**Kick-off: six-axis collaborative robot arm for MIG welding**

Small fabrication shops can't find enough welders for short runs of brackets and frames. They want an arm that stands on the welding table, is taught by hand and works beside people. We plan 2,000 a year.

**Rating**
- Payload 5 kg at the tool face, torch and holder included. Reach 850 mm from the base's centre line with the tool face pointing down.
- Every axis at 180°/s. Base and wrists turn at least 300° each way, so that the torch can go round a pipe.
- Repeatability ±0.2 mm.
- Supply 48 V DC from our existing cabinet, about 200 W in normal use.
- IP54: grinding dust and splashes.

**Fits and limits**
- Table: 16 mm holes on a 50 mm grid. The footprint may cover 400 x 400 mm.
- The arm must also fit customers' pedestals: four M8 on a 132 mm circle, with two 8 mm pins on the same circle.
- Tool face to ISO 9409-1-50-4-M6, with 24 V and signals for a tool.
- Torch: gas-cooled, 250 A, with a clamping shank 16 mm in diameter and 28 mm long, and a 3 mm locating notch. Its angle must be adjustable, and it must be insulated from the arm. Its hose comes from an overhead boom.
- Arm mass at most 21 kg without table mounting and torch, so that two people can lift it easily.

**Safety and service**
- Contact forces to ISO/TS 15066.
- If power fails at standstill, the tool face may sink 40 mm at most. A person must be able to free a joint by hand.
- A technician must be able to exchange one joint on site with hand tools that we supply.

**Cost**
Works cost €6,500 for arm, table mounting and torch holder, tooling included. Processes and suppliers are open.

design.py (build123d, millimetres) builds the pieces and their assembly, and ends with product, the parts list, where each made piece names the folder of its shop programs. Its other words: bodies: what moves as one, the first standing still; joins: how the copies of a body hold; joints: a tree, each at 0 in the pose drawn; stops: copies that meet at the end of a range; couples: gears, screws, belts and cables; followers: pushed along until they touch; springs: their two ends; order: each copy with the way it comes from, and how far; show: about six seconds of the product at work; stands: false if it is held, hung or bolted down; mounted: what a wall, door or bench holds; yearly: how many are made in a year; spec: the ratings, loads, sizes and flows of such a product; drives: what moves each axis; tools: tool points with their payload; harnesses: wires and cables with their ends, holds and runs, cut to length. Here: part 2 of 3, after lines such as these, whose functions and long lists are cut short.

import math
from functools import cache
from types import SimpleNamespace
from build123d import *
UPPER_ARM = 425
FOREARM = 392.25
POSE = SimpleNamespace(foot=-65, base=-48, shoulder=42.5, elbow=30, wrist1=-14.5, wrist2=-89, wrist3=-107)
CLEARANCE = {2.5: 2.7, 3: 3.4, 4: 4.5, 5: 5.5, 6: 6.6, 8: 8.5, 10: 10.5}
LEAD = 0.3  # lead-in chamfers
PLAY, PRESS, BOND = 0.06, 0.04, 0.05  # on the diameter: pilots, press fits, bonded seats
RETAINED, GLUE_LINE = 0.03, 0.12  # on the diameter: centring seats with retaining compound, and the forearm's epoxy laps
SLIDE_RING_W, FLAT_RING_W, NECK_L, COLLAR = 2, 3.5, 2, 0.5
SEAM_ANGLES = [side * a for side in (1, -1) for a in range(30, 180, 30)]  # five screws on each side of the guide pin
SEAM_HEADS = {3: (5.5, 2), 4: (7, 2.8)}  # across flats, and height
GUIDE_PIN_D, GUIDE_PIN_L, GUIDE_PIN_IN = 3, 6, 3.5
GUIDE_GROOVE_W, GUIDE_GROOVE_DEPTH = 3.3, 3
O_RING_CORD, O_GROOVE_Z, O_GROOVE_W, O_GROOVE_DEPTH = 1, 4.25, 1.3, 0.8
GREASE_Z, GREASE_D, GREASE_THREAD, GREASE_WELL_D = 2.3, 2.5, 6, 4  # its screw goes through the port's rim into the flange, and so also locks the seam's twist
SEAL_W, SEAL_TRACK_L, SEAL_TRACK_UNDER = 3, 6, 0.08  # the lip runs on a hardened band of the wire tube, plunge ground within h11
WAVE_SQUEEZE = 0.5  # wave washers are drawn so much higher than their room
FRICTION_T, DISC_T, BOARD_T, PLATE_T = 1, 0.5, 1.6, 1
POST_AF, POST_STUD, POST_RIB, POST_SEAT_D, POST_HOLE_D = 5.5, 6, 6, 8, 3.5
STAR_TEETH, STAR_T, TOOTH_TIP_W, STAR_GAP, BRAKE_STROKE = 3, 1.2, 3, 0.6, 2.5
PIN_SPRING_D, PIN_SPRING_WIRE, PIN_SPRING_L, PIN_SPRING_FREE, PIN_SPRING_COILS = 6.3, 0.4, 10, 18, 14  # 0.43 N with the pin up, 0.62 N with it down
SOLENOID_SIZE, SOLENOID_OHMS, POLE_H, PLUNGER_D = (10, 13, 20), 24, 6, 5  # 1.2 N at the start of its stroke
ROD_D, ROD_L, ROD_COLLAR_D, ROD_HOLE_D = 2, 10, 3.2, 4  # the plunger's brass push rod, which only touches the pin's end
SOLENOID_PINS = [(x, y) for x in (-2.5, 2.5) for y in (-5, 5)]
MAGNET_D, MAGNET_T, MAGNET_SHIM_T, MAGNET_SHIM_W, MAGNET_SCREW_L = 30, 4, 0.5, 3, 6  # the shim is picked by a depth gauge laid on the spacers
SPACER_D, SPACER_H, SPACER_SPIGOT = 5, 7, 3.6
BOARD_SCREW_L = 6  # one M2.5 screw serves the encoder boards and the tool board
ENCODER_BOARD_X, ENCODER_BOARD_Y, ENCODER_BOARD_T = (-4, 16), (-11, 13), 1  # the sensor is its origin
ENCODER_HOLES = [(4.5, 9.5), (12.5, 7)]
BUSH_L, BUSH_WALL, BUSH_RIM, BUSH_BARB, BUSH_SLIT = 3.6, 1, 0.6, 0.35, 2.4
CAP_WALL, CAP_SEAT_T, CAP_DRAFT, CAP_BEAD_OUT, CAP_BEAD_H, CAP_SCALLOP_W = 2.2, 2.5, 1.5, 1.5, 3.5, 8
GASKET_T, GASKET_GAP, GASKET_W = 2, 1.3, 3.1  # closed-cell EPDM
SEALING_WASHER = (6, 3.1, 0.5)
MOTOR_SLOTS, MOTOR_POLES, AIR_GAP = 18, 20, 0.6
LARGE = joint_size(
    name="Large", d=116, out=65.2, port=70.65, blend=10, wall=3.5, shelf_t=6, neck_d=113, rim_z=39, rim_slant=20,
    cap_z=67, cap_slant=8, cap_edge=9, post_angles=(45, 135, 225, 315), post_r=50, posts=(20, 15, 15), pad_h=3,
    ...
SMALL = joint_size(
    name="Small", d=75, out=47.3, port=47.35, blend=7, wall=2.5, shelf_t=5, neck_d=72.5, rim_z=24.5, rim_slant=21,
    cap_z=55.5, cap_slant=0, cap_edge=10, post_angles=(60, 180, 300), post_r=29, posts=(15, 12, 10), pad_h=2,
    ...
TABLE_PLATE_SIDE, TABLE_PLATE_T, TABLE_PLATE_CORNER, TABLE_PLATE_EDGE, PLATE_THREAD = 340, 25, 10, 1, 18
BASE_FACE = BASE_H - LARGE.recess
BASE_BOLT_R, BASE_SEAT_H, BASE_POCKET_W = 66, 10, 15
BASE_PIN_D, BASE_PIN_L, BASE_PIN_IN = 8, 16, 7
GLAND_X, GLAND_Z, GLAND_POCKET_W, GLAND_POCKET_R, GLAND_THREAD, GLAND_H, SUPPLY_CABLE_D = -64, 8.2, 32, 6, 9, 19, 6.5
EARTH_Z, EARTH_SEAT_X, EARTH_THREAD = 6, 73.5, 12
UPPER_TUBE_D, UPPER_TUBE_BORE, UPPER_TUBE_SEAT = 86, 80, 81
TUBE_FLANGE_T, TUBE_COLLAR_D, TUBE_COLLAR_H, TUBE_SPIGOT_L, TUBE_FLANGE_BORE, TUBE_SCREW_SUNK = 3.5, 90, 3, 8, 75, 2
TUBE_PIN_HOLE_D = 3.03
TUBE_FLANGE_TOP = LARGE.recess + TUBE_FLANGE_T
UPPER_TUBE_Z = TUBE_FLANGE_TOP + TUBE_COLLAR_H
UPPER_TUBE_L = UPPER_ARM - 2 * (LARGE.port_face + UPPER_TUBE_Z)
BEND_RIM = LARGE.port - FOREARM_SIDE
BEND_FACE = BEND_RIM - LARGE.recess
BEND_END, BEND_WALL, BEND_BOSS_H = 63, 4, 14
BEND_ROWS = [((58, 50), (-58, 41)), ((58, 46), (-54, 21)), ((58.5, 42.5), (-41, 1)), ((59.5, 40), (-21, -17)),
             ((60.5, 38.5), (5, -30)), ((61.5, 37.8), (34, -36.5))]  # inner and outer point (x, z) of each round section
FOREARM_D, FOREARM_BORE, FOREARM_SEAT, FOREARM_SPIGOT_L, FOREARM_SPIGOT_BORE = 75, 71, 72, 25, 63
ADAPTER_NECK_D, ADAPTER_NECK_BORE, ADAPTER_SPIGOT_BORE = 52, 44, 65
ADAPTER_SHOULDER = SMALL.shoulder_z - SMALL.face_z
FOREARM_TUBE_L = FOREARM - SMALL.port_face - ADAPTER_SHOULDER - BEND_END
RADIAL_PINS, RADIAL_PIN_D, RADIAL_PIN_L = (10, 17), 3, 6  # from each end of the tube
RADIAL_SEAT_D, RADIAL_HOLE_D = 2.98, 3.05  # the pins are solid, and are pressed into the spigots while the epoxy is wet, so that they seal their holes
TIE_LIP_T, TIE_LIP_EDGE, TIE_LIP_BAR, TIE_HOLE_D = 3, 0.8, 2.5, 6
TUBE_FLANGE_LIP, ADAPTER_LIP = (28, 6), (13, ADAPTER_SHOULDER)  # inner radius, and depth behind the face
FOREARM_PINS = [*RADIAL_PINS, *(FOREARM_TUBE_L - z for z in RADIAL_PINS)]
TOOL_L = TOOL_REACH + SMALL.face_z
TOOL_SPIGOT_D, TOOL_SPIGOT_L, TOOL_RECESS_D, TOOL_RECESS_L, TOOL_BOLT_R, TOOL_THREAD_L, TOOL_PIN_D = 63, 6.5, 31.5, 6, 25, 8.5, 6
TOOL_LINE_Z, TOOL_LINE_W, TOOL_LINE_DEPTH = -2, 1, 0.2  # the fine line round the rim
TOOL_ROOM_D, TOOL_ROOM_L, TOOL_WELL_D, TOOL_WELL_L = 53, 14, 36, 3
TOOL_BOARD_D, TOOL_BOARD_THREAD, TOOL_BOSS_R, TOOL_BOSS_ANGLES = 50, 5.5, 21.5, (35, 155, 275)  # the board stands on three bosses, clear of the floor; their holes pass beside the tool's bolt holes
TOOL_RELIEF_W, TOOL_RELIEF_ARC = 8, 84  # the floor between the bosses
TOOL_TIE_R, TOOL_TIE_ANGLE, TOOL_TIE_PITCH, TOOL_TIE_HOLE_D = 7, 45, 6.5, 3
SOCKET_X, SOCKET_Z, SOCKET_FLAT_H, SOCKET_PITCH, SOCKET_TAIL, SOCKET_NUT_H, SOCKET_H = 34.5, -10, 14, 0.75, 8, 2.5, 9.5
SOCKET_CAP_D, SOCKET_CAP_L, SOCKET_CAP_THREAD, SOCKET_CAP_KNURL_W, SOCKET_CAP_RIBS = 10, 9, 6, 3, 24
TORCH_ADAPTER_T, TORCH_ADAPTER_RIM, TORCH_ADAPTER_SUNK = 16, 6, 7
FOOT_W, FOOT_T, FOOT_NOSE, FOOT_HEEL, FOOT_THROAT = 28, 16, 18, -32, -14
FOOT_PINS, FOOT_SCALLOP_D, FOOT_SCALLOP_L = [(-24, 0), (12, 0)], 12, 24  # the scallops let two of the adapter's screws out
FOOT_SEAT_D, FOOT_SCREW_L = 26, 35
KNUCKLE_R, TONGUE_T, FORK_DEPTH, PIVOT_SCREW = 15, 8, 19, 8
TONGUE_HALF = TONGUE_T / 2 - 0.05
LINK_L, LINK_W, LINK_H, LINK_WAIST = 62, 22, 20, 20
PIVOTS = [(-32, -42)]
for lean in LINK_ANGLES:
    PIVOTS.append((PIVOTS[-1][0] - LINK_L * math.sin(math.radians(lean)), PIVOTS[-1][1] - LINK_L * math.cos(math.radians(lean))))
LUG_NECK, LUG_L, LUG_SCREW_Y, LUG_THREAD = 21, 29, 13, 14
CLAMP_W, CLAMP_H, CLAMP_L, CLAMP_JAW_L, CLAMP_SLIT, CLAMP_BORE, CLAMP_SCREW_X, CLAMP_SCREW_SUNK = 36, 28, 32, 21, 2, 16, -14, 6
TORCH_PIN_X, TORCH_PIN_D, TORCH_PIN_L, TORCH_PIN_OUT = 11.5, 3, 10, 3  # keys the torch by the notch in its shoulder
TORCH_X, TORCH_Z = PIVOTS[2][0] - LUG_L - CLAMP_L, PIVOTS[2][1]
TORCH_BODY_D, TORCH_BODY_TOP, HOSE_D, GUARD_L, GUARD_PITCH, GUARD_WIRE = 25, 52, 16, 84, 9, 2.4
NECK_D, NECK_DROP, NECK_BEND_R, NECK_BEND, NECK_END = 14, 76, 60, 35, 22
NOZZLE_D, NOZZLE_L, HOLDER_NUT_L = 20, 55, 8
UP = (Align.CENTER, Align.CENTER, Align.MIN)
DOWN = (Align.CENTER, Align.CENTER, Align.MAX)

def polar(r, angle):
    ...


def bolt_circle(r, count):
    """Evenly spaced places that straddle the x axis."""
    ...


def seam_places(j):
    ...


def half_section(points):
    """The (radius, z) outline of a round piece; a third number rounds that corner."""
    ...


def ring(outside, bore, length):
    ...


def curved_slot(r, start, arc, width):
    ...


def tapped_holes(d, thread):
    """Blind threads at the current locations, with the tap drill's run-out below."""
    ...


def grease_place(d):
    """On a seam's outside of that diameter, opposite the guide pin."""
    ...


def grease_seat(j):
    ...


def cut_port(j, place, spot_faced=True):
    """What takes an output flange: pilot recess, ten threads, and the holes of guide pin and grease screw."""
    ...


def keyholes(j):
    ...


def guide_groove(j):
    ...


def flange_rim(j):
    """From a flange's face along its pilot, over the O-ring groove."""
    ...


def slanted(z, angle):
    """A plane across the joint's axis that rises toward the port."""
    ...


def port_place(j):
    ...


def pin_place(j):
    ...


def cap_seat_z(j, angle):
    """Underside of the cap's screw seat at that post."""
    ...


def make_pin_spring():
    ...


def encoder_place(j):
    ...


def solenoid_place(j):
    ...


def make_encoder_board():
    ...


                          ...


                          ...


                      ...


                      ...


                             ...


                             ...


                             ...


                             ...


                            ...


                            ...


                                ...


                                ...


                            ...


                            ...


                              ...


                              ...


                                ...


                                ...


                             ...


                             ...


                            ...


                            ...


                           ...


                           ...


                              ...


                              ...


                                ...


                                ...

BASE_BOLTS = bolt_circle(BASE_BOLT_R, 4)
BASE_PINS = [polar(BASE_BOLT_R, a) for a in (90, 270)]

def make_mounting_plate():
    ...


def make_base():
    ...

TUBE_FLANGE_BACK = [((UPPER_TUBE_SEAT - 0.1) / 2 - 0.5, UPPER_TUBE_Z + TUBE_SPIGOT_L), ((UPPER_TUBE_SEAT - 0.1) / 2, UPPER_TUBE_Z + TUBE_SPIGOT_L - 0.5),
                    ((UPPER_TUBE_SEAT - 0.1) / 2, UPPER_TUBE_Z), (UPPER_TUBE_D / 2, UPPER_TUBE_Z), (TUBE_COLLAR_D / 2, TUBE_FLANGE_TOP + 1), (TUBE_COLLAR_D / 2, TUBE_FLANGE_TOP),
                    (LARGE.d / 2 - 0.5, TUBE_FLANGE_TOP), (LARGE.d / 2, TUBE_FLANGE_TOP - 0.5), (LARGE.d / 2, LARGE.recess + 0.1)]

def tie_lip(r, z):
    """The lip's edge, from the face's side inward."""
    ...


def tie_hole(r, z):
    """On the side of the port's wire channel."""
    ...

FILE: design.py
TUBE_FLANGE_WAY = [(TUBE_FLANGE_BORE / 2, 0), (TUBE_FLANGE_BORE / 2, TUBE_FLANGE_LIP[1]), *tie_lip(*TUBE_FLANGE_LIP),
                   (TUBE_FLANGE_BORE / 2, TUBE_FLANGE_LIP[1] + TIE_LIP_T), (TUBE_FLANGE_BORE / 2, UPPER_TUBE_Z + TUBE_SPIGOT_L)]


def make_upper_tube_flange():
    with BuildPart() as piece:
        revolve(half_section([*flange_rim(LARGE), ((LARGE.neck_d - PLAY) / 2, LARGE.recess + 0.1), *TUBE_FLANGE_BACK[::-1], *TUBE_FLANGE_WAY[::-1]]))
        with Locations(tie_hole(*TUBE_FLANGE_LIP)):
            Hole(TIE_HOLE_D / 2, TIE_LIP_T)
        with Locations(*[(x, y, TUBE_FLANGE_TOP) for x, y in seam_places(LARGE)]):
            CounterBoreHole(CLEARANCE[4] / 2, 3.75, TUBE_SCREW_SUNK)
        with Locations((LARGE.seam_r, 0)):
            Cylinder(TUBE_PIN_HOLE_D / 2, GUIDE_GROOVE_DEPTH, align=UP, mode=Mode.SUBTRACT)
        with Locations(grease_place(LARGE.neck_d)):
            tapped_holes(3, GREASE_THREAD)
    return piece.part


def tube_socket(seat, bore, depth):
    """The bored end of an arm tube, from its mouth inward."""
    return [(seat / 2 + 0.5, 0), (seat / 2, 0.5), (seat / 2, depth + 1), (bore / 2, depth + 2)]


def arm_tube(d, bore, seat, depth, length):
    socket = tube_socket(seat, bore, depth)
    with BuildPart() as piece:
        revolve(half_section([(d / 2, 0), *socket, *[(r, length - z) for r, z in socket[::-1]], (d / 2, length)]))
    return piece.part


def make_upper_tube():
    return arm_tube(UPPER_TUBE_D, UPPER_TUBE_BORE, UPPER_TUBE_SEAT, TUBE_SPIGOT_L, UPPER_TUBE_L)


# ================================================================ forearm
def bend_body(inset):
    """The elbow bend's flowing body. Origin where elbow axis and forearm axis cross."""
    rim, r, end_r = BEND_RIM + 2, LARGE.d / 2, FOREARM_D / 2
    with BuildPart() as body:
        for inner, outer in [((r, rim), (-r, rim)), *BEND_ROWS, ((BEND_END, end_r), (BEND_END, -end_r))]:
            a, b = Vector(inner[0], 0, inner[1]), Vector(outer[0], 0, outer[1])
            with BuildSketch(Plane((a + b) / 2, x_dir=a - b, z_dir=(a - b).cross(Vector(0, 1, 0)))):
                Circle((a - b).length / 2 - inset)
        loft()
    return body.part


def bend_room():
    """The sand core's shape inside the piece."""
    with BuildPart() as room:
        add(bend_body(BEND_WALL))
        with Locations(Pos(BEND_END, 0, 0) * Rot(0, 90, 0)):  # the wall thickens toward the spigot
            Cylinder(FOREARM_D / 2, BEND_WALL, align=DOWN, mode=Mode.SUBTRACT)
            Cylinder(FOREARM_SPIGOT_BORE / 2, 2 * FOREARM_SPIGOT_L + 4)
        with BuildSketch(Plane.XY.offset(BEND_FACE + 1.5)):  # screw bosses
            with Locations(*[Rot(0, 0, a) * Pos(LARGE.seam_r + 5, 0) for a in (180, *SEAM_ANGLES)]):
                SlotCenterToCenter(10, 9)
        extrude(amount=-BEND_BOSS_H - 1.5, mode=Mode.SUBTRACT)
    return room.part


BEND_PORT = Pos(0, 0, BEND_FACE) * Rot(0, 0, 180)
SPIGOT = [((FOREARM_SEAT - GLUE_LINE) / 2 - 0.5, FOREARM_SPIGOT_L), ((FOREARM_SEAT - GLUE_LINE) / 2, FOREARM_SPIGOT_L - 1.5), ((FOREARM_SEAT - GLUE_LINE) / 2, 0)]


def make_elbow_bend():
    with BuildPart() as piece:
        add(bend_body(0))
        revolve(Pos(BEND_END, 0, 0) * Rot(0, 90, 0) * half_section([(0, FOREARM_SPIGOT_L), *SPIGOT, (0, 0)]), Axis.X)
        add(bend_room(), mode=Mode.SUBTRACT)
        cut_port(LARGE, BEND_PORT)
        with Locations(*[Pos(BEND_END + x, 0, -FOREARM_D / 2) * Rot(180, 0, 0) for x in RADIAL_PINS]):
            Hole(RADIAL_SEAT_D / 2, 8)
    return piece.part


def make_forearm_tube():
    """From the wrist end toward the elbow."""
    with BuildPart() as piece:
        add(arm_tube(FOREARM_D, FOREARM_BORE, FOREARM_SEAT, FOREARM_SPIGOT_L, FOREARM_TUBE_L))
        chamfer(piece.edges().filter_by(GeomType.CIRCLE).group_by(SortBy.RADIUS)[-1], 0.5)
        with Locations(*[Pos(-FOREARM_D / 2, 0, z) * Rot(0, -90, 0) for z in FOREARM_PINS]):
            Hole(RADIAL_HOLE_D / 2, 8)
    return piece.part


ADAPTER_BORE = [(ADAPTER_SPIGOT_BORE / 2 + 0.5, ADAPTER_SHOULDER + FOREARM_SPIGOT_L), (ADAPTER_SPIGOT_BORE / 2, ADAPTER_SHOULDER + FOREARM_SPIGOT_L - 0.5),
                (ADAPTER_SPIGOT_BORE / 2, ADAPTER_SHOULDER + TIE_LIP_T), *tie_lip(*ADAPTER_LIP)[::-1], (ADAPTER_NECK_BORE / 2, ADAPTER_SHOULDER), (ADAPTER_NECK_BORE / 2, 0)]


def make_wrist_adapter():
    j, land = SMALL, ADAPTER_SHOULDER - NECK_L
    r = (j.neck_d - PLAY) / 2
    with BuildPart() as piece:
        revolve(half_section([*flange_rim(j), (r, j.flange_t), (ADAPTER_NECK_D / 2, j.flange_t), (ADAPTER_NECK_D / 2, land), (r, land), (r, ADAPTER_SHOULDER),
                              *[(x, ADAPTER_SHOULDER + z) for x, z in SPIGOT[::-1]], *ADAPTER_BORE]))
        extrude(keyholes(j), amount=j.flange_t, mode=Mode.SUBTRACT)
        extrude(guide_groove(j), amount=GUIDE_GROOVE_DEPTH, mode=Mode.SUBTRACT)
        with Locations(*[Pos(-FOREARM_D / 2, 0, ADAPTER_SHOULDER + z) * Rot(0, -90, 0) for z in RADIAL_PINS]):
            Hole(RADIAL_SEAT_D / 2, 8)
        with Locations(tie_hole(*ADAPTER_LIP)):
            Hole(TIE_HOLE_D / 2, TIE_LIP_T)
        with Locations(grease_place(j.neck_d)):
            tapped_holes(3, GREASE_THREAD)
    return piece.part


# ================================================================ tool flange
TOOL_OUTSIDE = [(TOOL_SPIGOT_D / 2 - 0.52, -TOOL_L), (TOOL_SPIGOT_D / 2 - 0.02, 0.5 - TOOL_L), (TOOL_SPIGOT_D / 2 - 0.02, TOOL_SPIGOT_L - TOOL_L),
                (SMALL.d / 2 - 0.8, TOOL_SPIGOT_L - TOOL_L), (SMALL.d / 2, TOOL_SPIGOT_L - TOOL_L + 0.8), (SMALL.d / 2, SMALL.recess)]
TOOL_LINE = [(SMALL.d / 2 + TOOL_LINE_DEPTH, TOOL_LINE_Z + TOOL_LINE_W), (SMALL.d / 2 - TOOL_LINE_DEPTH, TOOL_LINE_Z), (SMALL.d / 2 + TOOL_LINE_DEPTH, TOOL_LINE_Z - TOOL_LINE_W)]
TOOL_ROOM = [(TOOL_ROOM_D / 2, 0), (TOOL_ROOM_D / 2, -TOOL_ROOM_L), (TOOL_WELL_D / 2, -TOOL_ROOM_L), (TOOL_WELL_D / 2, -TOOL_ROOM_L - TOOL_WELL_L)]
TOOL_RECESS = [(TOOL_RECESS_D / 2 + 0.5, -TOOL_L), (TOOL_RECESS_D / 2, 0.5 - TOOL_L), (TOOL_RECESS_D / 2, TOOL_RECESS_L - TOOL_L)]
TOOL_BOLTS = bolt_circle(TOOL_BOLT_R, 4)
TOOL_BOARD_HOLES = [polar(TOOL_BOSS_R, a) for a in TOOL_BOSS_ANGLES]
TOOL_RELIEFS = [a + 60 - TOOL_RELIEF_ARC / 2 for a in TOOL_BOSS_ANGLES]
TOOL_TIE = Rot(0, 0, TOOL_TIE_ANGLE) * Pos(TOOL_TIE_R, 0)
TOOL_TIE_HOLES = [tuple((TOOL_TIE * Pos(0, side * TOOL_TIE_PITCH / 2)).position)[:2] for side in (1, -1)]


def make_tool_flange():
    with BuildPart() as piece:
        revolve(half_section([(0, TOOL_RECESS_L - TOOL_L), *TOOL_RECESS[::-1], *TOOL_OUTSIDE, (TOOL_ROOM_D / 2, SMALL.recess), *TOOL_ROOM[1:], (0, TOOL_ROOM[-1][1])]))
        revolve(half_section(TOOL_LINE), mode=Mode.SUBTRACT)
        cut_port(SMALL, Location())
        with Locations(*[(x, y, -TOOL_ROOM_L) for x, y in TOOL_BOARD_HOLES]):
            tapped_holes(2.5, TOOL_BOARD_THREAD)
        with BuildSketch(Plane.XY.offset(-TOOL_ROOM_L)):
            for start in TOOL_RELIEFS:
                add(curved_slot(TOOL_BOSS_R, start, TOOL_RELIEF_ARC, TOOL_RELIEF_W))
        extrude(amount=-TOOL_WELL_L, mode=Mode.SUBTRACT)
        with Locations(Pos(0, 0, -TOOL_L) * Rot(180, 0, 0)):
            with Locations(*TOOL_BOLTS):
                tapped_holes(6, TOOL_THREAD_L)
            with Locations((TOOL_BOLT_R, 0)):
                Hole(TOOL_PIN_D / 2 + 0.01, TOOL_PIN_D + 0.5)
        with Locations(Pos(SOCKET_X, 0, SOCKET_Z) * Rot(0, 90, 0)):
            Box(SOCKET_FLAT_H, SMALL.d, 10, align=UP, mode=Mode.SUBTRACT)
            Hole(4, SOCKET_TAIL + 2)
    return piece.part


def tool_board_outline():
    with BuildSketch() as flat:
        Circle(TOOL_BOARD_D / 2)
    return flat.sketch


def make_tool_board():
    with BuildPart() as piece:
        extrude(tool_board_outline(), amount=BOARD_T)
        with Locations(*TOOL_BOARD_HOLES):
            Hole(CLEARANCE[2.5] / 2)
        with Locations(*TOOL_TIE_HOLES):
            Hole(TOOL_TIE_HOLE_D / 2)
    return piece.part


# ================================================================ torch bracket
ADAPTER_RECESS = [(TOOL_SPIGOT_D / 2 + 0.5, TORCH_ADAPTER_T + TORCH_ADAPTER_RIM), (TOOL_SPIGOT_D / 2 + 0.01, TORCH_ADAPTER_T + TORCH_ADAPTER_RIM - 0.5), (TOOL_SPIGOT_D / 2 + 0.01, TORCH_ADAPTER_T)]


def make_torch_adapter():
    r, top = SMALL.d / 2, TORCH_ADAPTER_T + TORCH_ADAPTER_RIM
    with BuildPart() as piece:
        revolve(half_section([(0, 0), (r - 0.5, 0), (r, 0.5), (r, top - 0.5), (r - 0.5, top), *ADAPTER_RECESS, (0, TORCH_ADAPTER_T)]))
        with Locations(Rot(180, 0, 0)):
            with Locations(*TOOL_BOLTS):
                CounterBoreHole(CLEARANCE[6] / 2, 5.5, TORCH_ADAPTER_SUNK)
        Hole(5)
        with Locations(*FOOT_PINS, (TOOL_BOLT_R, 0, TORCH_ADAPTER_T)):
            Cylinder(TOOL_PIN_D / 2 - 0.01, 2 * TOOL_PIN_D, mode=Mode.SUBTRACT)
    return piece.part


def foot_outline():
    x, z = PIVOTS[0]
    back, front = (Vector(x, z) + Vector(polar(KNUCKLE_R, a)) for a in (159, -7))
    with BuildSketch() as side:
        with BuildLine():
            Polyline(front, (FOOT_THROAT, -FOOT_T), (FOOT_NOSE, -FOOT_T), (FOOT_NOSE, 0), (FOOT_HEEL, 0), back)
            ThreePointArc(back, (x, z - KNUCKLE_R), front)
        make_face()
        fillet(side.vertices().sort_by_distance((FOOT_THROAT, -FOOT_T, 0))[0], 5.5)
    return side.sketch


def make_bracket_foot():
    """Its side lies in x and y; the pivot runs along z."""
    x, y = PIVOTS[0]
    with BuildPart() as piece:
        extrude(foot_outline(), amount=FOOT_W / 2, both=True)
        fillet(piece.edges().filter_by(Axis.Y).group_by(Axis.X)[-1], FOOT_W / 2 - 2)
        with Locations((x, y + FORK_DEPTH)):
            Box(4 * KNUCKLE_R, 4 * KNUCKLE_R, TONGUE_T, align=(Align.CENTER, Align.MAX, Align.CENTER), mode=Mode.SUBTRACT)
        with Locations((x, y)):
            Hole(CLEARANCE[PIVOT_SCREW] / 2)
        with Locations(Rot(-90, 0, 0)):
            Hole(CLEARANCE[10] / 2)
            with Locations((0, 0, -FOOT_T)):
                Cylinder(FOOT_SEAT_D / 2, FOOT_T, align=DOWN, mode=Mode.SUBTRACT)
            with Locations(*FOOT_PINS):
                Hole(TOOL_PIN_D / 2 + 0.015, TOOL_PIN_D + 0.5)
            with Locations(*TOOL_BOLTS[1:3]):
                Hole(FOOT_SCALLOP_D / 2, FOOT_SCALLOP_L)
    return piece.part


def link_outline():
    with BuildSketch() as side:
        Rectangle(LINK_L, LINK_H, align=(Align.MIN, Align.CENTER))
        with Locations((0, 0), (LINK_L, 0)):
            Circle(KNUCKLE_R)
        fillet([v for v in side.vertices() if 0 < v.X < LINK_L], 5.5)
    return side.sketch


def make_bracket_link():
    """Tongue at the origin, fork at +x."""
    with BuildPart() as piece:
        extrude(link_outline(), amount=LINK_W / 2, both=True)
        with BuildSketch(Plane.XZ):  # the tongue's cheeks
            Polygon((-LINK_L, TONGUE_HALF), (LINK_WAIST, TONGUE_HALF), (LINK_WAIST + LINK_W, TONGUE_HALF + LINK_W), (-LINK_L, TONGUE_HALF + LINK_W), align=None)
            mirror(about=Plane.XZ)
        extrude(amount=LINK_H, both=True, mode=Mode.SUBTRACT)
        with Locations((LINK_L - FORK_DEPTH, 0)):
            Box(LINK_L, LINK_L, TONGUE_T, align=(Align.MIN, Align.CENTER, Align.CENTER), mode=Mode.SUBTRACT)
        with Locations((0, 0), (LINK_L, 0)):
            Hole(CLEARANCE[PIVOT_SCREW] / 2)
    return piece.part


def lug_outline():
    with BuildSketch() as side:
        Rectangle(LUG_L, CLAMP_H, align=(Align.MAX, Align.CENTER))
        Circle(CLAMP_H / 2)
    return side.sketch


def make_clamp_lug():
    with BuildPart() as piece:
        extrude(lug_outline(), amount=TONGUE_HALF, both=True)
        with Locations((-LUG_NECK, 0)):
            Box(LUG_L - LUG_NECK, CLAMP_H, CLAMP_W, align=(Align.MAX, Align.CENTER, Align.CENTER))
        Hole(CLEARANCE[PIVOT_SCREW] / 2)
        with Locations(*[Pos(-LUG_L, 0, side * LUG_SCREW_Y) * Rot(0, -90, 0) for side in (1, -1)]):
            Hole(CLEARANCE[5] / 2, LUG_L - LUG_NECK)
    return piece.part


def clamp_outline():
    with BuildSketch() as top:
        with Locations(((CLAMP_L - CLAMP_JAW_L) / 2, 0)):
            RectangleRounded(CLAMP_L + CLAMP_JAW_L, CLAMP_W, 1.5)
    return top.sketch


def make_torch_clamp():
    """A slit block that insulates the torch from the arm; origin on the torch's axis."""
    with BuildPart() as piece:
        extrude(clamp_outline(), amount=CLAMP_H / 2, both=True)
        Hole(CLAMP_BORE / 2)
        with Locations((TORCH_PIN_X, 0, CLAMP_H / 2)):
            Hole(TORCH_PIN_D / 2 - 0.015, TORCH_PIN_L - TORCH_PIN_OUT)
        Box(CLAMP_JAW_L, CLAMP_SLIT, CLAMP_H, align=(Align.MAX, Align.CENTER, Align.CENTER), mode=Mode.SUBTRACT)
        with Locations(Pos(CLAMP_SCREW_X, CLAMP_W / 2, 0) * Rot(-90, 0, 0)):
            Hole(2.5)
            CounterBoreHole(CLEARANCE[5] / 2, 5, CLAMP_SCREW_SUNK, CLAMP_W / 2)
        with Locations(*[Pos(CLAMP_L, side * LUG_SCREW_Y, 0) * Rot(0, 90, 0) for side in (1, -1)]):
            tapped_holes(5, LUG_THREAD)
    return piece.part


# ================================================================ bought: gear, motor, bearings
def flexspline(j):
    """The hat of the strain wave gear, held by its brim; z = 0 is the gear's output face."""
    r, top, brim = j.spline_d / 2 - 0.05, j.gear_l, j.race_r + 1
    with BuildPart() as piece:
        revolve(half_section([(r - 0.8, 1), (r, 1), (r, j.cam_l + 2), (r - 0.3, j.cam_l + 3), (r - 0.3, top - 1.3), (brim, top - 1.3), (brim, top - j.brim_t), (j.gear_d / 2, top - j.brim_t),
                              (j.gear_d / 2, top), (brim, top), (brim, top - 0.8), (r - 0.8, top - 0.8)]))
        with Locations(*bolt_circle(j.gear_screw_r, j.gear_screws)):
            Hole(CLEARANCE[j.screw] / 2)
    return piece.part


def raceway(j, gap):
    """The line between the crossed roller bearing's two rings, which runs round the rollers."""
    low, top, r = j.gear_l - j.ring_l, j.gear_l - j.brim_t, j.race_r + gap
    mid = (low + top) / 2
    return [(r, low), (r, mid - j.roller), (r + j.roller, mid), (r, mid + j.roller), (r, top)]


def output_bearing(j):
    line = raceway(j, 0.03)
    with BuildPart() as piece:
        revolve(half_section([*line, (j.gear_d / 2, line[-1][1]), (j.gear_d / 2, line[0][1])]))
        with Locations(*bolt_circle(j.gear_screw_r, j.gear_screws)):
            Hole(CLEARANCE[j.screw] / 2)
    return piece.part


def rigid_ring(j):
    """The circular spline with the output bearing's inner ring and rollers."""
    line, bore = raceway(j, -0.03), j.spline_d / 2
    with BuildPart() as piece:
        revolve(half_section([(bore, 0), (j.rigid_d / 2 - 0.5, 0), (j.rigid_d / 2, 0.5), (j.rigid_d / 2, line[0][1]), *line, (bore + 1, line[-1][1]), (bore + 1, j.cam_l + 1), (bore, j.cam_l + 1)]))
        with Locations(*bolt_circle(j.flange_screw_r, j.flange_screws)):
            Cylinder(j.screw / 2, j.flange_screw_l - 1, align=UP, mode=Mode.SUBTRACT)
    return piece.part


def wave_generator(j):
    r = j.spline_d / 2 - 0.9
    with BuildPart() as piece:
        add(ring(2 * r, j.cam_bore, j.cam_l))
        chamfer(piece.edges().filter_by(GeomType.CIRCLE), 0.2)
        for z in (0, j.cam_l - 1):
            add(Pos(0, 0, z) * ring(1.9 * r, 1.6 * r, 1), mode=Mode.SUBTRACT)
    return piece.part


def stator(j):
    with BuildPart() as piece:
        add(ring(j.stator_d, j.stator_bore, j.stack_l))
        chamfer(piece.edges().filter_by(GeomType.CIRCLE).group_by(SortBy.RADIUS)[-1], LEAD)
        with PolarLocations(j.stator_bore / 2, MOTOR_SLOTS):
            Box(2.4, 1.2, j.stack_l, align=UP, mode=Mode.SUBTRACT)
    return piece.part


def windings(j):
    outer, inner, h = j.stator_d / 2 - j.stator_rim, j.stator_bore / 2 + 1.3, j.winding_h
    with BuildPart() as piece:
        for z, way in ((0, -1), (j.stack_l, 1)):
            revolve(half_section([(inner, z), (outer, z), (outer, z + way * 0.7 * h), (outer - 0.3 * h, z + way * h), (inner + 0.3 * h, z + way * h), (inner, z + way * 0.7 * h)]))
            with Locations((0, 0, z + way * h)):
                with PolarLocations((outer + inner) / 2, MOTOR_SLOTS, 180 / MOTOR_SLOTS):
                    Box(outer - inner + 2, 1, 1.5 * h, mode=Mode.SUBTRACT)
    return piece.part


def rotor(j):
    r = j.stator_bore / 2 - AIR_GAP
    with BuildPart() as piece:
        add(Pos(0, 0, -2) * ring(2 * r, j.rotor_bore, j.stack_l + 4))
        chamfer(piece.edges().filter_by(GeomType.CIRCLE).group_by(SortBy.RADIUS)[0], LEAD)
        with PolarLocations(r, MOTOR_POLES):
            Box(r - j.rotor_bore / 2, 0.5, 3 * j.stack_l, mode=Mode.SUBTRACT)
    return piece.part


def ball_track(j):
    """Radius of the balls' circle, and of a ball."""
    return (j.bearing_d + j.shaft_d) / 4, (j.bearing_d - j.shaft_d) / 8


def bearing_inner(j):
    circle, ball = ball_track(j)
    with BuildPart() as piece:
        add(ring(j.inner_ring_d, j.shaft_d, j.bearing_w))
        chamfer(piece.edges().filter_by(GeomType.CIRCLE), LEAD)
        with Locations((0, 0, j.bearing_w / 2)):
            Torus(circle, ball + 0.02, mode=Mode.SUBTRACT)
    return piece.part


def bearing_outer(j):
    """Outer ring with balls and seals."""
    r, bore, seal, w = j.bearing_d / 2, j.inner_ring_d / 2 + 0.05, j.bearing_d / 2 - 1.6, j.bearing_w
    with BuildPart() as piece:
        revolve(half_section([(bore, LEAD), (seal, LEAD), (seal, 0), (r - LEAD, 0), (r, LEAD), (r, w - LEAD), (r - LEAD, w), (seal, w), (seal, w - LEAD), (bore, w - LEAD)]))
        with Locations((0, 0, w / 2)):
            Torus(*ball_track(j))
    return piece.part


def shaft_seal(j):
    r, lip = j.seal_d / 2, (j.tube_d - SEAL_TRACK_UNDER) / 2
    with BuildPart() as piece:
        revolve(half_section([(r, 0), (r, SEAL_W - LEAD), (r - LEAD, SEAL_W), (lip + 0.5, SEAL_W), (lip, 1), (lip, 0.5), (lip + 0.6, 0.5), (lip + 1, 2), (r - 0.7, 2), (r - 0.7, 0)]))
    return piece.part


def wave_washer(outside, bore, sheet, height):
    rise = (height - sheet) / 2
    inner, outer = (Edge.make_spline([(*polar(d / 2, a), rise + rise * math.cos(math.radians(3 * a))) for a in range(0, 360, 10)], periodic=True) for d in (bore, outside))
    with BuildPart() as piece:
        extrude(Face.make_surface_from_curves(inner, outer), amount=sheet, dir=(0, 0, 1))
    return piece.part


def clutch_spring(j):
    """A wave spring with a gap, which is soft enough for wear and tolerances not to matter."""
    with BuildPart() as piece:
        add(wave_washer(*j.clutch_spring))
        Box(j.friction_d, 1.5, j.friction_d, rotation=(0, 0, 30), align=(Align.MIN, Align.CENTER, Align.CENTER), mode=Mode.SUBTRACT)
    return piece.part


def friction_washer(j):
    with BuildPart() as piece:
        Cylinder(j.friction_d / 2, FRICTION_T, align=UP)
        with BuildSketch():
            Circle(j.shaft_d / 2 + 0.05)
            Rectangle(j.shaft_flats + 0.1, j.friction_d, mode=Mode.INTERSECT)
        extrude(amount=FRICTION_T, mode=Mode.SUBTRACT)
    return piece.part


def circlip(j):
    inner, gap, wide = j.clip_groove / 2, 0.85 * j.clip_lug, 0.85 * j.clip_lug
    across = (gap + wide) / 2
    with BuildPart() as piece:
        with BuildSketch():
            with Locations((0, 0.2 * j.clip_back)):
                Circle(inner + 0.8 * j.clip_back)
            with Locations((-across, -0.6 * inner), (across, -0.6 * inner)):
                Rectangle(wide, inner + j.clip_lug, align=(Align.CENTER, Align.MAX))
            Circle(inner + j.clip_lug, mode=Mode.INTERSECT)
            Circle(inner, mode=Mode.SUBTRACT)
            Rectangle(gap, inner + 2 * j.clip_lug, align=(Align.CENTER, Align.MAX), mode=Mode.SUBTRACT)
            down = math.sqrt((inner + j.clip_lug / 2) ** 2 - across**2)
            with Locations((-across, -down), (across, -down)):
                Circle(0.21 * j.clip_lug, mode=Mode.SUBTRACT)
        extrude(amount=j.clip_t)
    return piece.part


def o_ring(j):
    with BuildPart() as piece:
        Torus((j.neck_d - O_RING_CORD) / 2, O_RING_CORD / 2)
    return piece.part


def tube_bush(j):
    bore, r = j.tube_d / 2 + 0.05, j.tube_d / 2 + BUSH_WALL
    with BuildPart() as piece:
        revolve(half_section([(bore, BUSH_RIM), (r + 1.5, BUSH_RIM), (r + 1.5, 0), (r, 0), (r, -BOARD_T - 0.1), (r + BUSH_BARB, -BOARD_T - 0.1),
                              (r - LEAD, BUSH_RIM - BUSH_L), (bore, BUSH_RIM - BUSH_L)]))
        Box(j.tube_d, BUSH_SLIT, 2 * BUSH_L, align=(Align.MAX, Align.CENTER, Align.CENTER), mode=Mode.SUBTRACT)
    return piece.part


def mouth_bush(bore, outside, length, rim):
    """Lines the wire tube's mouth in the flange."""
    with BuildPart() as piece:
        revolve(half_section([(bore / 2, -1, 0.9), (rim / 2, -1), (rim / 2, 0), ((outside + PRESS) / 2, 0), ((outside + PRESS) / 2, length - 1.5), (outside / 2 - LEAD, length - 1), (bore / 2, length - 1)]))
    return piece.part


def grommet(hole, bore, outside, lip):
    r, low = outside / 2, -PLATE_T - lip
    with BuildPart() as piece:
        revolve(half_section([(bore / 2, lip, LEAD), (r, lip, 0.6), (r, 0), (hole / 2, 0), (hole / 2, -PLATE_T), (r, -PLATE_T), (r, low, 0.6), (bore / 2, low, LEAD)]))
    return piece.part


def magnet_shim(j):
    return ring(j.tube_seat + 2 * MAGNET_SHIM_W, j.tube_seat + 0.05, MAGNET_SHIM_T)


def magnet_ring(j):
    with BuildPart() as piece:
        add(ring(MAGNET_D, j.tube_seat, MAGNET_T))
        with Locations(Pos(0, 0, MAGNET_T / 2) * Rot(0, 90, 0)):
            Cylinder(1.25, MAGNET_D, align=UP, mode=Mode.SUBTRACT)
    return piece.part


POLE_FACE = [(ROD_D / 2 + 0.1, POLE_H - (PLUNGER_D - ROD_D) / 2 + 0.1), (PLUNGER_D / 2, POLE_H)]  # a cone of 90 degrees

def make_solenoid():
    """Frame, coil and the fixed pole."""
    wide, long, high = SOLENOID_SIZE
    with BuildPart() as piece:
        Box(wide, long, high, align=UP)
        with Locations((0, 0, 1)):  # open frame round the coil
            Box(wide, long - 2, high - 2, align=UP, mode=Mode.SUBTRACT)
            Cylinder(wide / 2 - 0.1, high - 2, align=UP)
        with Locations(*SOLENOID_PINS):
            Cylinder(0.45, BOARD_T + 1, align=DOWN)
        revolve(half_section([(0, 0), (ROD_D / 2 + 0.1, 0), *POLE_FACE, (PLUNGER_D / 2 + 0.05, POLE_H), (PLUNGER_D / 2 + 0.05, high), (0, high)]), mode=Mode.SUBTRACT)
    return piece.part


def make_solenoid_plunger():
    """Drawn home on its pole. The collar on its rod ends the way back."""
    rod, collar, top = ROD_D / 2, ROD_COLLAR_D / 2, SOLENOID_SIZE[2] + 0.5
    with BuildPart() as piece:
        revolve(half_section([(0, -ROD_L), (rod, -ROD_L, 0.5), (rod, -BRAKE_STROKE - 1), (collar, -BRAKE_STROKE - 1), (collar, -BRAKE_STROKE), (rod, -BRAKE_STROKE),
                              (rod, POLE_FACE[0][1]), *POLE_FACE, (PLUNGER_D / 2, top, 0.5), (0, top)]))
    return piece.part


def make_spacer():
    with BuildPart() as piece:
        Cylinder(SPACER_D / 2, SPACER_H, align=UP)
        Cylinder(SPACER_SPIGOT / 2, BOARD_T - 0.2, align=DOWN)
        Hole(1.25)
    return piece.part


# ================================================================ bought: fasteners
def hexagon(across_flats, z=0):
    with BuildSketch(Plane.XY.offset(z)) as flat:
        RegularPolygon(across_flats / 2, 6, major_radius=False)
    return flat.sketch


def shank(d, length):
    return [(0, -length), (0.38 * d, -length), (d / 2, 0.12 * d - length), (d / 2, 0)]


@cache
def cap_screw(d, length, low=False):
    """ISO 4762, or DIN 7984 with its low head."""
    (head, key), high = {2.5: (4.5, 2), 3: (5.5, 2.5), 4: (7, 3), 5: (8.5, 4), 6: (10, 5), 8: (13, 6), 10: (16, 7 if low else 8)}[d], 0.6 * d if low else d
    with BuildPart() as piece:
        revolve(half_section([*shank(d, length), (head / 2, 0), (head / 2, 0.9 * high), (0.45 * head, high), (0, high)]))
        extrude(hexagon(key, high), amount=-0.55 * high, mode=Mode.SUBTRACT)
    return piece.part


def button_screw(d, length):
    """ISO 7380."""
    (head, key), high = {3: (5.7, 2), 6: (10.5, 4), 8: (14, 5)}[d], 0.55 * d
    with BuildPart() as piece:
        revolve(half_section([*shank(d, length), (head / 2, 0), (head / 2, 0.15 * high), (0.42 * head, 0.75 * high, 0.4 * d), (0.22 * head, high), (0, high)]))
        extrude(hexagon(key, high), amount=-0.6 * high, mode=Mode.SUBTRACT)
    return piece.part


def seam_screw(j):
    """Hexagon screw with a captive washer of 0.5."""
    flats, high = SEAM_HEADS[j.screw]
    with BuildPart() as piece:
        revolve(half_section([*shank(j.screw, j.seam_screw_l - 0.5), (j.screw, 0), (j.screw, 0.5), (0, 0.5)]))
        extrude(Rot(0, 0, 30) * hexagon(flats, 0.5), amount=high)
    return piece.part


def set_screw(d, length):
    """ISO 4026."""
    with BuildPart() as piece:
        revolve(half_section([*shank(d, length), (0, 0)]))
        extrude(hexagon({2.5: 1.3, 3: 1.5}[d]), amount=-1.5, mode=Mode.SUBTRACT)
    return piece.part


def make_pivot_nut():
    """ISO 7040 M8."""
    with BuildPart() as piece:
        revolve(half_section([(4, 0), (6.4, 0), (7.6, 0.7), (7.6, 6.1), (6.4, 6.8), (6.1, 6.8), (5.2, 9.2), (4, 9.2)]))
        extrude(hexagon(13), amount=9.2, mode=Mode.INTERSECT)
    return piece.part


def dowel(d, length):
    with BuildPart() as piece:
        Cylinder(d / 2, length, align=UP)
        chamfer(piece.edges().filter_by(GeomType.CIRCLE), 0.1 * d)
    return piece.part


def post(length):
    with BuildPart() as piece:
        extrude(Rot(0, 0, 30) * hexagon(POST_AF), amount=length)
        revolve(half_section([*shank(3, POST_STUD), (0, 0)]))
        with Locations((0, 0, length)):
            Hole(1.5, POST_STUD)
    return piece.part


def make_cable_gland():
    bore = SUPPLY_CABLE_D / 2
    with BuildPart() as piece:
        revolve(half_section([(0, -6), (5.3, -6), (6, -5.3), (6, 12), (6.7, 12), (6.7, GLAND_H, 3), (0, GLAND_H)]))
        extrude(hexagon(14), amount=4.6)
        extrude(hexagon(14, 5.6), amount=6.6)
        Hole(bore)
    return piece.part


def make_tool_socket():
    """M8 connector to IEC 61076-2-104, eight pins."""
    with BuildPart() as piece:
        revolve(half_section([*shank(8, SOCKET_TAIL)[:3], (4, SOCKET_H - 0.5), (3.6, SOCKET_H), (3.1, SOCKET_H), (3.1, 3), (0, 3)]))
        extrude(hexagon(10), amount=SOCKET_NUT_H)
        with Locations((0, 0, 3), *[(*polar(2, k * 360 / 7), 3) for k in range(7)]):
            Cylinder(0.3, 5, align=UP)
    return piece.part


def make_socket_cap():
    """z = 0 closes on the socket's mouth."""
    r, top = SOCKET_CAP_D / 2, SOCKET_CAP_L - SOCKET_CAP_THREAD
    with BuildPart() as piece:
        revolve(half_section([(0, 0), (4, 0), (4, -SOCKET_CAP_THREAD), (r, -SOCKET_CAP_THREAD), (r, top, 1.5), (0, top)]))
        with Locations((0, 0, top - SOCKET_CAP_L / 2)):
            with PolarLocations(r, SOCKET_CAP_RIBS):
                Box(0.5, 0.5, SOCKET_CAP_KNURL_W, rotation=(0, 0, 45), mode=Mode.SUBTRACT)
    return piece.part


# ================================================================ bought: the torch; origin in the middle of its clamp
NECK_TIP = Pos(NECK_BEND_R, 0, -NECK_DROP) * Rot(0, -NECK_BEND, 0) * Pos(-NECK_BEND_R, 0, -NECK_END)
HOLDER_L, TIP_L, TIP_THREAD, LINER_D = 38, 22, 6, 4.5


def make_torch_body():
    r, low = TORCH_BODY_D / 2, -CLAMP_H / 2
    with BuildPart() as piece:
        revolve(half_section([(LINER_D / 2, low), (CLAMP_BORE / 2, low), (CLAMP_BORE / 2, -low), (r, -low), (r, TORCH_BODY_TOP, 2), (HOSE_D / 2 + 1, TORCH_BODY_TOP),
                              (HOSE_D / 2 + 1, TORCH_BODY_TOP + GUARD_L), (LINER_D / 2, TORCH_BODY_TOP + GUARD_L)]))
        with BuildSketch(Plane.XY.offset(-low)):  # locating notch, in the plane of the neck's bend
            SlotCenterPoint((r, 0), (TORCH_PIN_X - 0.5, 0), TORCH_PIN_D + 0.04)
        extrude(amount=TORCH_PIN_OUT + 1, mode=Mode.SUBTRACT)
    return piece.part


def make_hose_guard():
    with BuildPart() as piece:
        with BuildLine():
            coil = Helix(GUARD_PITCH, GUARD_L - GUARD_WIRE, (HOSE_D + GUARD_WIRE) / 2 + 1.03, center=(0, 0, GUARD_WIRE / 2))
        with BuildSketch(Plane(coil @ 0, z_dir=coil % 0)):
            Circle(GUARD_WIRE / 2)
        sweep(is_frenet=True)
    return piece.part


def make_torch_neck():
    with BuildPart() as piece:
        with BuildLine(Plane.XZ):
            Line((0, -CLAMP_H / 2), (0, -NECK_DROP))
            bend = CenterArc((NECK_BEND_R, -NECK_DROP), NECK_BEND_R, 180, NECK_BEND)
            Line(bend @ 1, bend @ 1 + (bend % 1) * NECK_END)
        with BuildSketch(Plane.XY.offset(-CLAMP_H / 2)):
            Circle(NECK_D / 2)
            Circle(LINER_D / 2, mode=Mode.SUBTRACT)
        sweep()
    return piece.part


def make_gas_diffuser():
    with BuildPart() as piece:
        extrude(hexagon(19), amount=-HOLDER_NUT_L)
        Cylinder(8, HOLDER_NUT_L + 12, align=DOWN)
        Cylinder(5, HOLDER_L, align=DOWN)
        Hole(LINER_D / 2)
        with Locations((0, 0, -HOLDER_L)):
            Cylinder(3, TIP_THREAD + 2, align=UP, mode=Mode.SUBTRACT)
        with Locations(Pos(0, 0, -HOLDER_NUT_L - 16) * Rot(90, 0, 0)):  # the gas leaves here
            Hole(1.2)
    return piece.part


def make_contact_tip():
    with BuildPart() as piece:
        revolve(half_section([(0.55, TIP_THREAD), (3, TIP_THREAD), (3, 0), (4, 0), (4, 6 - TIP_L), (2, -TIP_L), (0.55, -TIP_L)]))
    return piece.part


def make_gas_nozzle():
    r = NOZZLE_D / 2
    with BuildPart() as piece:
        revolve(half_section([(8, 0), (r, 0), (r, 18 - NOZZLE_L), (r - 2, -NOZZLE_L), (r - 3.5, -NOZZLE_L), (8, 18 - NOZZLE_L)]))
    return piece.part


# ================================================================ where the links stand
def on_flange(j, flange, angle):
    """The housing of the joint whose output flange lies there."""
    return flange * Rot(0, 0, angle) * Pos(0, 0, -j.face_z)


def flange_of(j, frame, angle):
    return frame * Rot(0, 0, angle) * Pos(0, 0, j.face_z)


FOOT = Pos(0, 0, TABLE_PLATE_T) * Rot(0, 0, POSE.foot)
FLANGE_1 = FOOT * Pos(0, 0, BASE_FACE)
HOUSING_1 = on_flange(LARGE, FLANGE_1, POSE.base - POSE.foot)
FLANGE_2 = HOUSING_1 * port_place(LARGE)
HOUSING_2 = on_flange(LARGE, FLANGE_2, 180 + POSE.shoulder)
HOUSING_3 = HOUSING_2 * Pos(UPPER_ARM, 0, 0) * Rot(0, 0, 180)
TUBE_ENDS = [HOUSING_2 * port_place(LARGE), HOUSING_3 * port_place(LARGE)]
FLANGE_3 = flange_of(LARGE, HOUSING_3, POSE.elbow)
BEND = FLANGE_3 * BEND_PORT.inverse()
HOUSING_4 = BEND * Pos(FOREARM, 0, 0) * Rot(0, 180, 0)
ADAPTER = HOUSING_4 * port_place(SMALL)
FLANGE_4 = flange_of(SMALL, HOUSING_4, 180 + POSE.wrist1)
HOUSING_5 = FLANGE_4 * port_place(SMALL).inverse()
FLANGE_5 = flange_of(SMALL, HOUSING_5, POSE.wrist2)
HOUSING_6 = FLANGE_5 * port_place(SMALL).inverse()
FLANGE_6 = flange_of(SMALL, HOUSING_6, POSE.wrist3)
TOOL_FACE = FLANGE_6 * Pos(0, 0, -TOOL_L)
BRACKET = TOOL_FACE * Pos(0, 0, -TORCH_ADAPTER_T)
BRACKET_SIDE = BRACKET * Rot(90, 0, 0)
TORCH = BRACKET * Pos(TORCH_X, 0, TORCH_Z)
FLIP = Rot(180, 0, 0)

LINKS = ["base", "link 1", "upper arm", "forearm", "link 4", "link 5", "tool"]
JOINTS = [SimpleNamespace(name=name, number=k, size=LARGE if k < 3 else SMALL, frame=frame, flange=flange,
                          housing_on=LINKS[k + (k < 2)], flange_on=LINKS[k + (k >= 2)])  # the first two joints stand on their output flanges
          for k, (name, frame, flange) in enumerate([("base", HOUSING_1, FLANGE_1), ("shoulder", HOUSING_2, FLANGE_2), ("elbow", HOUSING_3, FLANGE_3),
                                                     ("wrist 1", HOUSING_4, FLANGE_4), ("wrist 2", HOUSING_5, FLANGE_5), ("wrist 3", HOUSING_6, FLANGE_6)])]
LARGE_SEAMS = [FLANGE_1, FLANGE_2, FLANGE_3]
SMALL_SEAMS = [FLANGE_4, FLANGE_5, FLANGE_6, ADAPTER]
PORTS = [(seam, j) for seams, j in ((LARGE_SEAMS, LARGE), (SMALL_SEAMS, SMALL), (TUBE_ENDS, LARGE)) for seam in seams]
GREASE_SEATS = [seam * grease_seat(j) for seam, j in PORTS]


def in_housings(j, piece, *places):
    """Copies of a piece in all three housings of one size; a number is a level on the axis."""
    return [m.frame * (p if isinstance(p, Location) else Pos(0, 0, p)) * piece for m in JOINTS if m.size is j for p in places]


def at_each(frames, piece, *places):
    return [frame * (p if isinstance(p, Location) else Pos(0, 0, p)) * piece for frame in frames for p in places]


def in_all_joints(piece, places):
    return [m.frame * p * piece for m in JOINTS for p in places(m.size)]


def at_level(points, z):
    return [Pos(x, y, z) for x, y in points]


def gear_screw_places(j):
    return [p * FLIP for p in at_level(bolt_circle(j.gear_screw_r, j.gear_screws), j.brim_z - j.ring_l)]


def flange_screw_places(j):
    return [p * FLIP for p in at_level(bolt_circle(j.flange_screw_r, j.flange_screws), j.screw + 0.3)]


def flats_outward(r, angles, z):
    return [Rot(0, 0, a) * Pos(r, 0, z) for a in angles]


def corners_inward(r, angles, z):
    """Hexagons as they stand nearest to the brake star."""
    return [place * Rot(0, 0, 30) for place in flats_outward(r, angles, z)]


def gasket_place(j):
    return slanted(j.rim_z + GASKET_GAP, j.rim_slant).location * Pos(0, 0, -GASKET_T)


def magnet_place(j):
    return Pos(0, 0, j.magnet_z) * Rot(0, 0, j.magnet_angle)


def cap_screw_places(j, lift):
    return [Pos(*polar(j.post_r, a), cap_seat_z(j, a) + CAP_SEAT_T + lift) for a in j.post_angles]


def star_place(j):
    return Pos(0, 0, j.star_z) * Rot(0, 0, j.brake_angle + 180 / STAR_TEETH)


if __name__ == "__main__":
    L, S = LARGE, SMALL
    pivots = [BRACKET_SIDE * Pos(x, y, 0) for x, y in PIVOTS]
    cheeks = [FOOT_W / 2, LINK_W / 2, LINK_W / 2]
    assembly = Compound(children=[
        Location() * make_mounting_plate(),  # Mounting plate-1
        FOOT * make_base(),  # Base-1
        *at_each([FOOT], cap_screw(8, 25), *at_level(BASE_BOLTS, BASE_SEAT_H)),  # Base bolt
        *at_each([FOOT], dowel(BASE_PIN_D, BASE_PIN_L), *at_level(BASE_PINS, BASE_PIN_IN - BASE_PIN_L)),  # Base pin
        FOOT * Pos(GLAND_X, 0, GLAND_Z) * Rot(0, -90, 30) * make_cable_gland(),  # Cable gland-1
        FOOT * Pos(EARTH_SEAT_X, 0, EARTH_Z) * Rot(0, 90, 0) * button_screw(6, 10),  # Earth screw-1

        *in_housings(L, make_large_housing(), 0),  # Large housing
        *in_housings(S, make_small_housing(), 0),  # Small housing
        *in_housings(L, stator(L), L.stack_z),  # Large stator
        *in_housings(S, stator(S), S.stack_z),  # Small stator
        *in_housings(L, windings(L), Pos(0, 0, L.stack_z) * Rot(0, 0, L.lead_angle)),  # Large windings
        *in_housings(S, windings(S), Pos(0, 0, S.stack_z) * Rot(0, 0, S.lead_angle)),  # Small windings
        *in_housings(L, rotor(L), L.stack_z),  # Large rotor
        *in_housings(S, rotor(S), S.stack_z),  # Small rotor
        *in_housings(L, make_large_motor_shaft(), 0),  # Large motor shaft
        *in_housings(S, make_small_motor_shaft(), 0),  # Small motor shaft
        *in_housings(L, bearing_inner(L), L.seat_z - L.bearing_w, L.web_z),  # Large bearing inner ring
        *in_housings(S, bearing_inner(S), S.seat_z - S.bearing_w, S.web_z),  # Small bearing inner ring
        *in_housings(L, bearing_outer(L), L.seat_z - L.bearing_w, L.web_z),  # Large bearing outer ring
        *in_housings(S, bearing_outer(S), S.seat_z - S.bearing_w, S.web_z),  # Small bearing outer ring
        *in_housings(L, wave_washer(*L.preload_spring), L.seat_z - L.bearing_w - L.preload_spring[3] + WAVE_SQUEEZE / 2),  # Large preload washer
        *in_housings(S, wave_washer(*S.preload_spring), S.seat_z - S.bearing_w - S.preload_spring[3] + WAVE_SQUEEZE / 2),  # Small preload washer
        *in_housings(L, make_large_bearing_plate(), L.seat_z),  # Large bearing plate
        *in_housings(S, make_small_bearing_plate(), S.seat_z),  # Small bearing plate
        *in_housings(L, shaft_seal(L), L.gear_z + 1),  # Large shaft seal
        *in_housings(S, shaft_seal(S), S.gear_z + 1),  # Small shaft seal

        *in_housings(L, wave_generator(L), L.gear_z + 1),  # Large wave generator
        *in_housings(S, wave_generator(S), S.gear_z + 1),  # Small wave generator
        *in_housings(L, flexspline(L), L.gear_z),  # Large flexspline
        *in_housings(S, flexspline(S), S.gear_z),  # Small flexspline
        *in_housings(L, output_bearing(L), L.gear_z),  # Large output bearing
        *in_housings(S, output_bearing(S), S.gear_z),  # Small output bearing
        *at_each(LARGE_SEAMS, rigid_ring(L), L.flange_t),  # Large rigid ring
        *at_each(SMALL_SEAMS[:3], rigid_ring(S), S.flange_t),  # Small rigid ring
        *in_housings(L, cap_screw(L.screw, L.gear_screw_l), *gear_screw_places(L)),  # Large gear screw
        *in_housings(S, cap_screw(S.screw, S.gear_screw_l), *gear_screw_places(S)),  # Small gear screw
        *at_each(LARGE_SEAMS, make_large_output_flange(), 0),  # Large output flange
        *at_each(SMALL_SEAMS[:3], make_small_output_flange(), 0),  # Small output flange
        *at_each(LARGE_SEAMS, cap_screw(L.screw, L.flange_screw_l), *flange_screw_places(L)),  # Large flange screw
        *at_each(SMALL_SEAMS[:3], cap_screw(S.screw, S.flange_screw_l), *flange_screw_places(S)),  # Small flange screw
        *at_each(LARGE_SEAMS, make_large_wire_tube(), 0),  # Large wire tube
        *at_each(SMALL_SEAMS[:3], make_small_wire_tube(), 0),  # Small wire tube
        *at_each(LARGE_SEAMS, mouth_bush(*L.mouth_bush), 0),  # Large mouth bush
        *at_each(SMALL_SEAMS[:3], mouth_bush(*S.mouth_bush), 0),  # Small mouth bush
        *at_each(GREASE_SEATS, button_screw(3, GREASE_THREAD), SEALING_WASHER[2]),  # Grease screw

        *at_each(LARGE_SEAMS + TUBE_ENDS, o_ring(L), O_GROOVE_Z + O_GROOVE_W / 2),  # Large O-ring
        *at_each(SMALL_SEAMS, o_ring(S), O_GROOVE_Z + O_GROOVE_W / 2),  # Small O-ring
        *at_each(LARGE_SEAMS, seam_screw(L), *flats_outward(L.seam_r, SEAM_ANGLES, L.flange_t)),  # Large seam screw
        *at_each(SMALL_SEAMS, seam_screw(S), *flats_outward(S.seam_r, SEAM_ANGLES, S.flange_t)),  # Small seam screw
        *at_each(LARGE_SEAMS + TUBE_ENDS, dowel(GUIDE_PIN_D, GUIDE_PIN_L), Pos(L.seam_r, 0, -GUIDE_PIN_IN)),  # Guide pin
        *at_each(SMALL_SEAMS, dowel(GUIDE_PIN_D, GUIDE_PIN_L), Pos(S.seam_r, 0, -GUIDE_PIN_IN)),  # Guide pin
        *at_each(LARGE_SEAMS, make_large_slide_ring(), L.recess),  # Large slide ring
        *at_each(SMALL_SEAMS, make_small_slide_ring(), S.recess),  # Small slide ring
        *at_each(LARGE_SEAMS, make_large_flat_ring(), L.recess + SLIDE_RING_W - 0.2),  # Large flat ring
        *at_each(SMALL_SEAMS, make_small_flat_ring(), S.recess + SLIDE_RING_W - 0.2),  # Small flat ring

        *in_housings(L, circlip(L), L.clip_z, L.top_clip_z),  # Large circlip
        *in_housings(S, circlip(S), S.clip_z, S.top_clip_z),  # Small circlip
        *in_housings(L, friction_washer(L), L.star_z - FRICTION_T, L.star_z + STAR_T),  # Large friction washer
        *in_housings(S, friction_washer(S), S.star_z - FRICTION_T, S.star_z + STAR_T),  # Small friction washer
        *in_housings(L, make_large_brake_star(), star_place(L)),  # Large brake star
        *in_housings(S, make_small_brake_star(), star_place(S)),  # Small brake star
        *in_housings(L, clutch_spring(L), L.clutch_z - WAVE_SQUEEZE / 2),  # Large brake wave washer
        *in_housings(S, clutch_spring(S), S.clutch_z - WAVE_SQUEEZE / 2),  # Small brake wave washer
        *in_housings(L, make_large_brake_pin(), pin_place(L)),  # Large brake pin
        *in_housings(S, make_small_brake_pin(), pin_place(S)),  # Small brake pin
        *in_all_joints(make_pin_spring(), lambda j: [pin_place(j) * Pos(0, 0, -PIN_SPRING_L)]),  # Pin spring
        *in_all_joints(make_solenoid(), lambda j: [solenoid_place(j) * Pos(0, 0, j.board_top)]),  # Solenoid
        *in_all_joints(make_solenoid_plunger(), lambda j: [solenoid_place(j) * Pos(0, 0, j.board_top)]),  # Solenoid plunger

        *in_housings(L, make_large_code_hub(), 0),  # Large code hub
        *in_housings(S, make_small_code_hub(), 0),  # Small code hub
        *in_housings(L, ring(L.disc_d, L.disc_bore, DISC_T), L.disc_z),  # Large code disc
        *in_housings(S, ring(S.disc_d, S.disc_bore, DISC_T), S.disc_z),  # Small code disc
        *in_housings(L, post(L.posts[0]), *corners_inward(L.post_r, L.post_angles, L.pad_z)),  # Large board standoff
        *in_housings(S, post(S.posts[0]), *corners_inward(S.post_r, S.post_angles, S.pad_z)),  # Small board standoff
        *in_housings(L, make_large_drive_board(), L.board_z),  # Large drive board
        *in_housings(S, make_small_drive_board(), S.board_z),  # Small drive board
        *in_housings(L, tube_bush(L), L.board_top),  # Large tube bush
        *in_housings(S, tube_bush(S), S.board_top),  # Small tube bush
        *in_housings(L, magnet_shim(L), L.magnet_z - MAGNET_SHIM_T),  # Large magnet shim
        *in_housings(S, magnet_shim(S), S.magnet_z - MAGNET_SHIM_T),  # Small magnet shim
        *in_housings(L, magnet_ring(L), magnet_place(L)),  # Large magnet ring
        *in_housings(S, magnet_ring(S), magnet_place(S)),  # Small magnet ring
        *in_all_joints(set_screw(2.5, MAGNET_SCREW_L), lambda j: [magnet_place(j) * Pos((j.tube_seat - RETAINED) / 2 + MAGNET_SCREW_L, 0, MAGNET_T / 2) * Rot(0, 90, 0)]),  # Magnet screw
        *in_all_joints(make_spacer(), lambda j: [encoder_place(j) * p for p in at_level(ENCODER_HOLES, j.board_top)]),  # Encoder spacer
        *in_all_joints(make_encoder_board(), lambda j: [encoder_place(j) * Pos(0, 0, j.board_top + SPACER_H)]),  # Encoder board
        *in_all_joints(cap_screw(2.5, BOARD_SCREW_L), lambda j: [encoder_place(j) * p for p in at_level(ENCODER_HOLES, j.board_top + SPACER_H + ENCODER_BOARD_T)]),  # Encoder screw
        *in_housings(L, post(L.posts[1]), *flats_outward(L.post_r, L.post_angles, L.board_top)),  # Large plate standoff
        *in_housings(S, post(S.posts[1]), *flats_outward(S.post_r, S.post_angles, S.board_top)),  # Small plate standoff
        *in_housings(L, make_large_slotted_plate(), L.plate_z),  # Large slotted plate
        *in_housings(S, make_small_slotted_plate(), S.plate_z),  # Small slotted plate
        *in_housings(L, grommet(*L.grommet), L.plate_top),  # Large grommet
        *in_housings(S, grommet(*S.grommet), S.plate_top),  # Small grommet
        *in_housings(L, post(L.posts[2]), *flats_outward(L.post_r, L.tall_angles, L.plate_top)),  # Large cap standoff
        *in_housings(S, post(S.posts[2]), *flats_outward(S.post_r, S.tall_angles, S.plate_top)),  # Small cap standoff
        *in_housings(L, make_large_cap_gasket(), gasket_place(L)),  # Large cap gasket
        *in_housings(S, make_small_cap_gasket(), gasket_place(S)),  # Small cap gasket
        *in_housings(L, make_large_cap(), 0),  # Large cap
        *in_housings(S, make_small_cap(), 0),  # Small cap
        *in_all_joints(ring(*SEALING_WASHER), lambda j: cap_screw_places(j, 0)),  # Sealing washer
        *at_each(GREASE_SEATS, ring(*SEALING_WASHER), 0),  # Sealing washer
        *in_all_joints(cap_screw(3, 8), lambda j: cap_screw_places(j, SEALING_WASHER[2])),  # Cap screw

        *at_each(TUBE_ENDS, make_upper_tube_flange(), 0),  # Upper tube flange
        TUBE_ENDS[0] * Pos(0, 0, UPPER_TUBE_Z) * make_upper_tube(),  # Upper tube-1
        *at_each(TUBE_ENDS, cap_screw(4, 16), *at_level(seam_places(L), TUBE_FLANGE_TOP - TUBE_SCREW_SUNK)),  # Tube screw
        BEND * make_elbow_bend(),  # Elbow bend-1
        ADAPTER * Pos(0, 0, ADAPTER_SHOULDER) * make_forearm_tube(),  # Forearm tube-1
        ADAPTER * make_wrist_adapter(),  # Wrist adapter-1
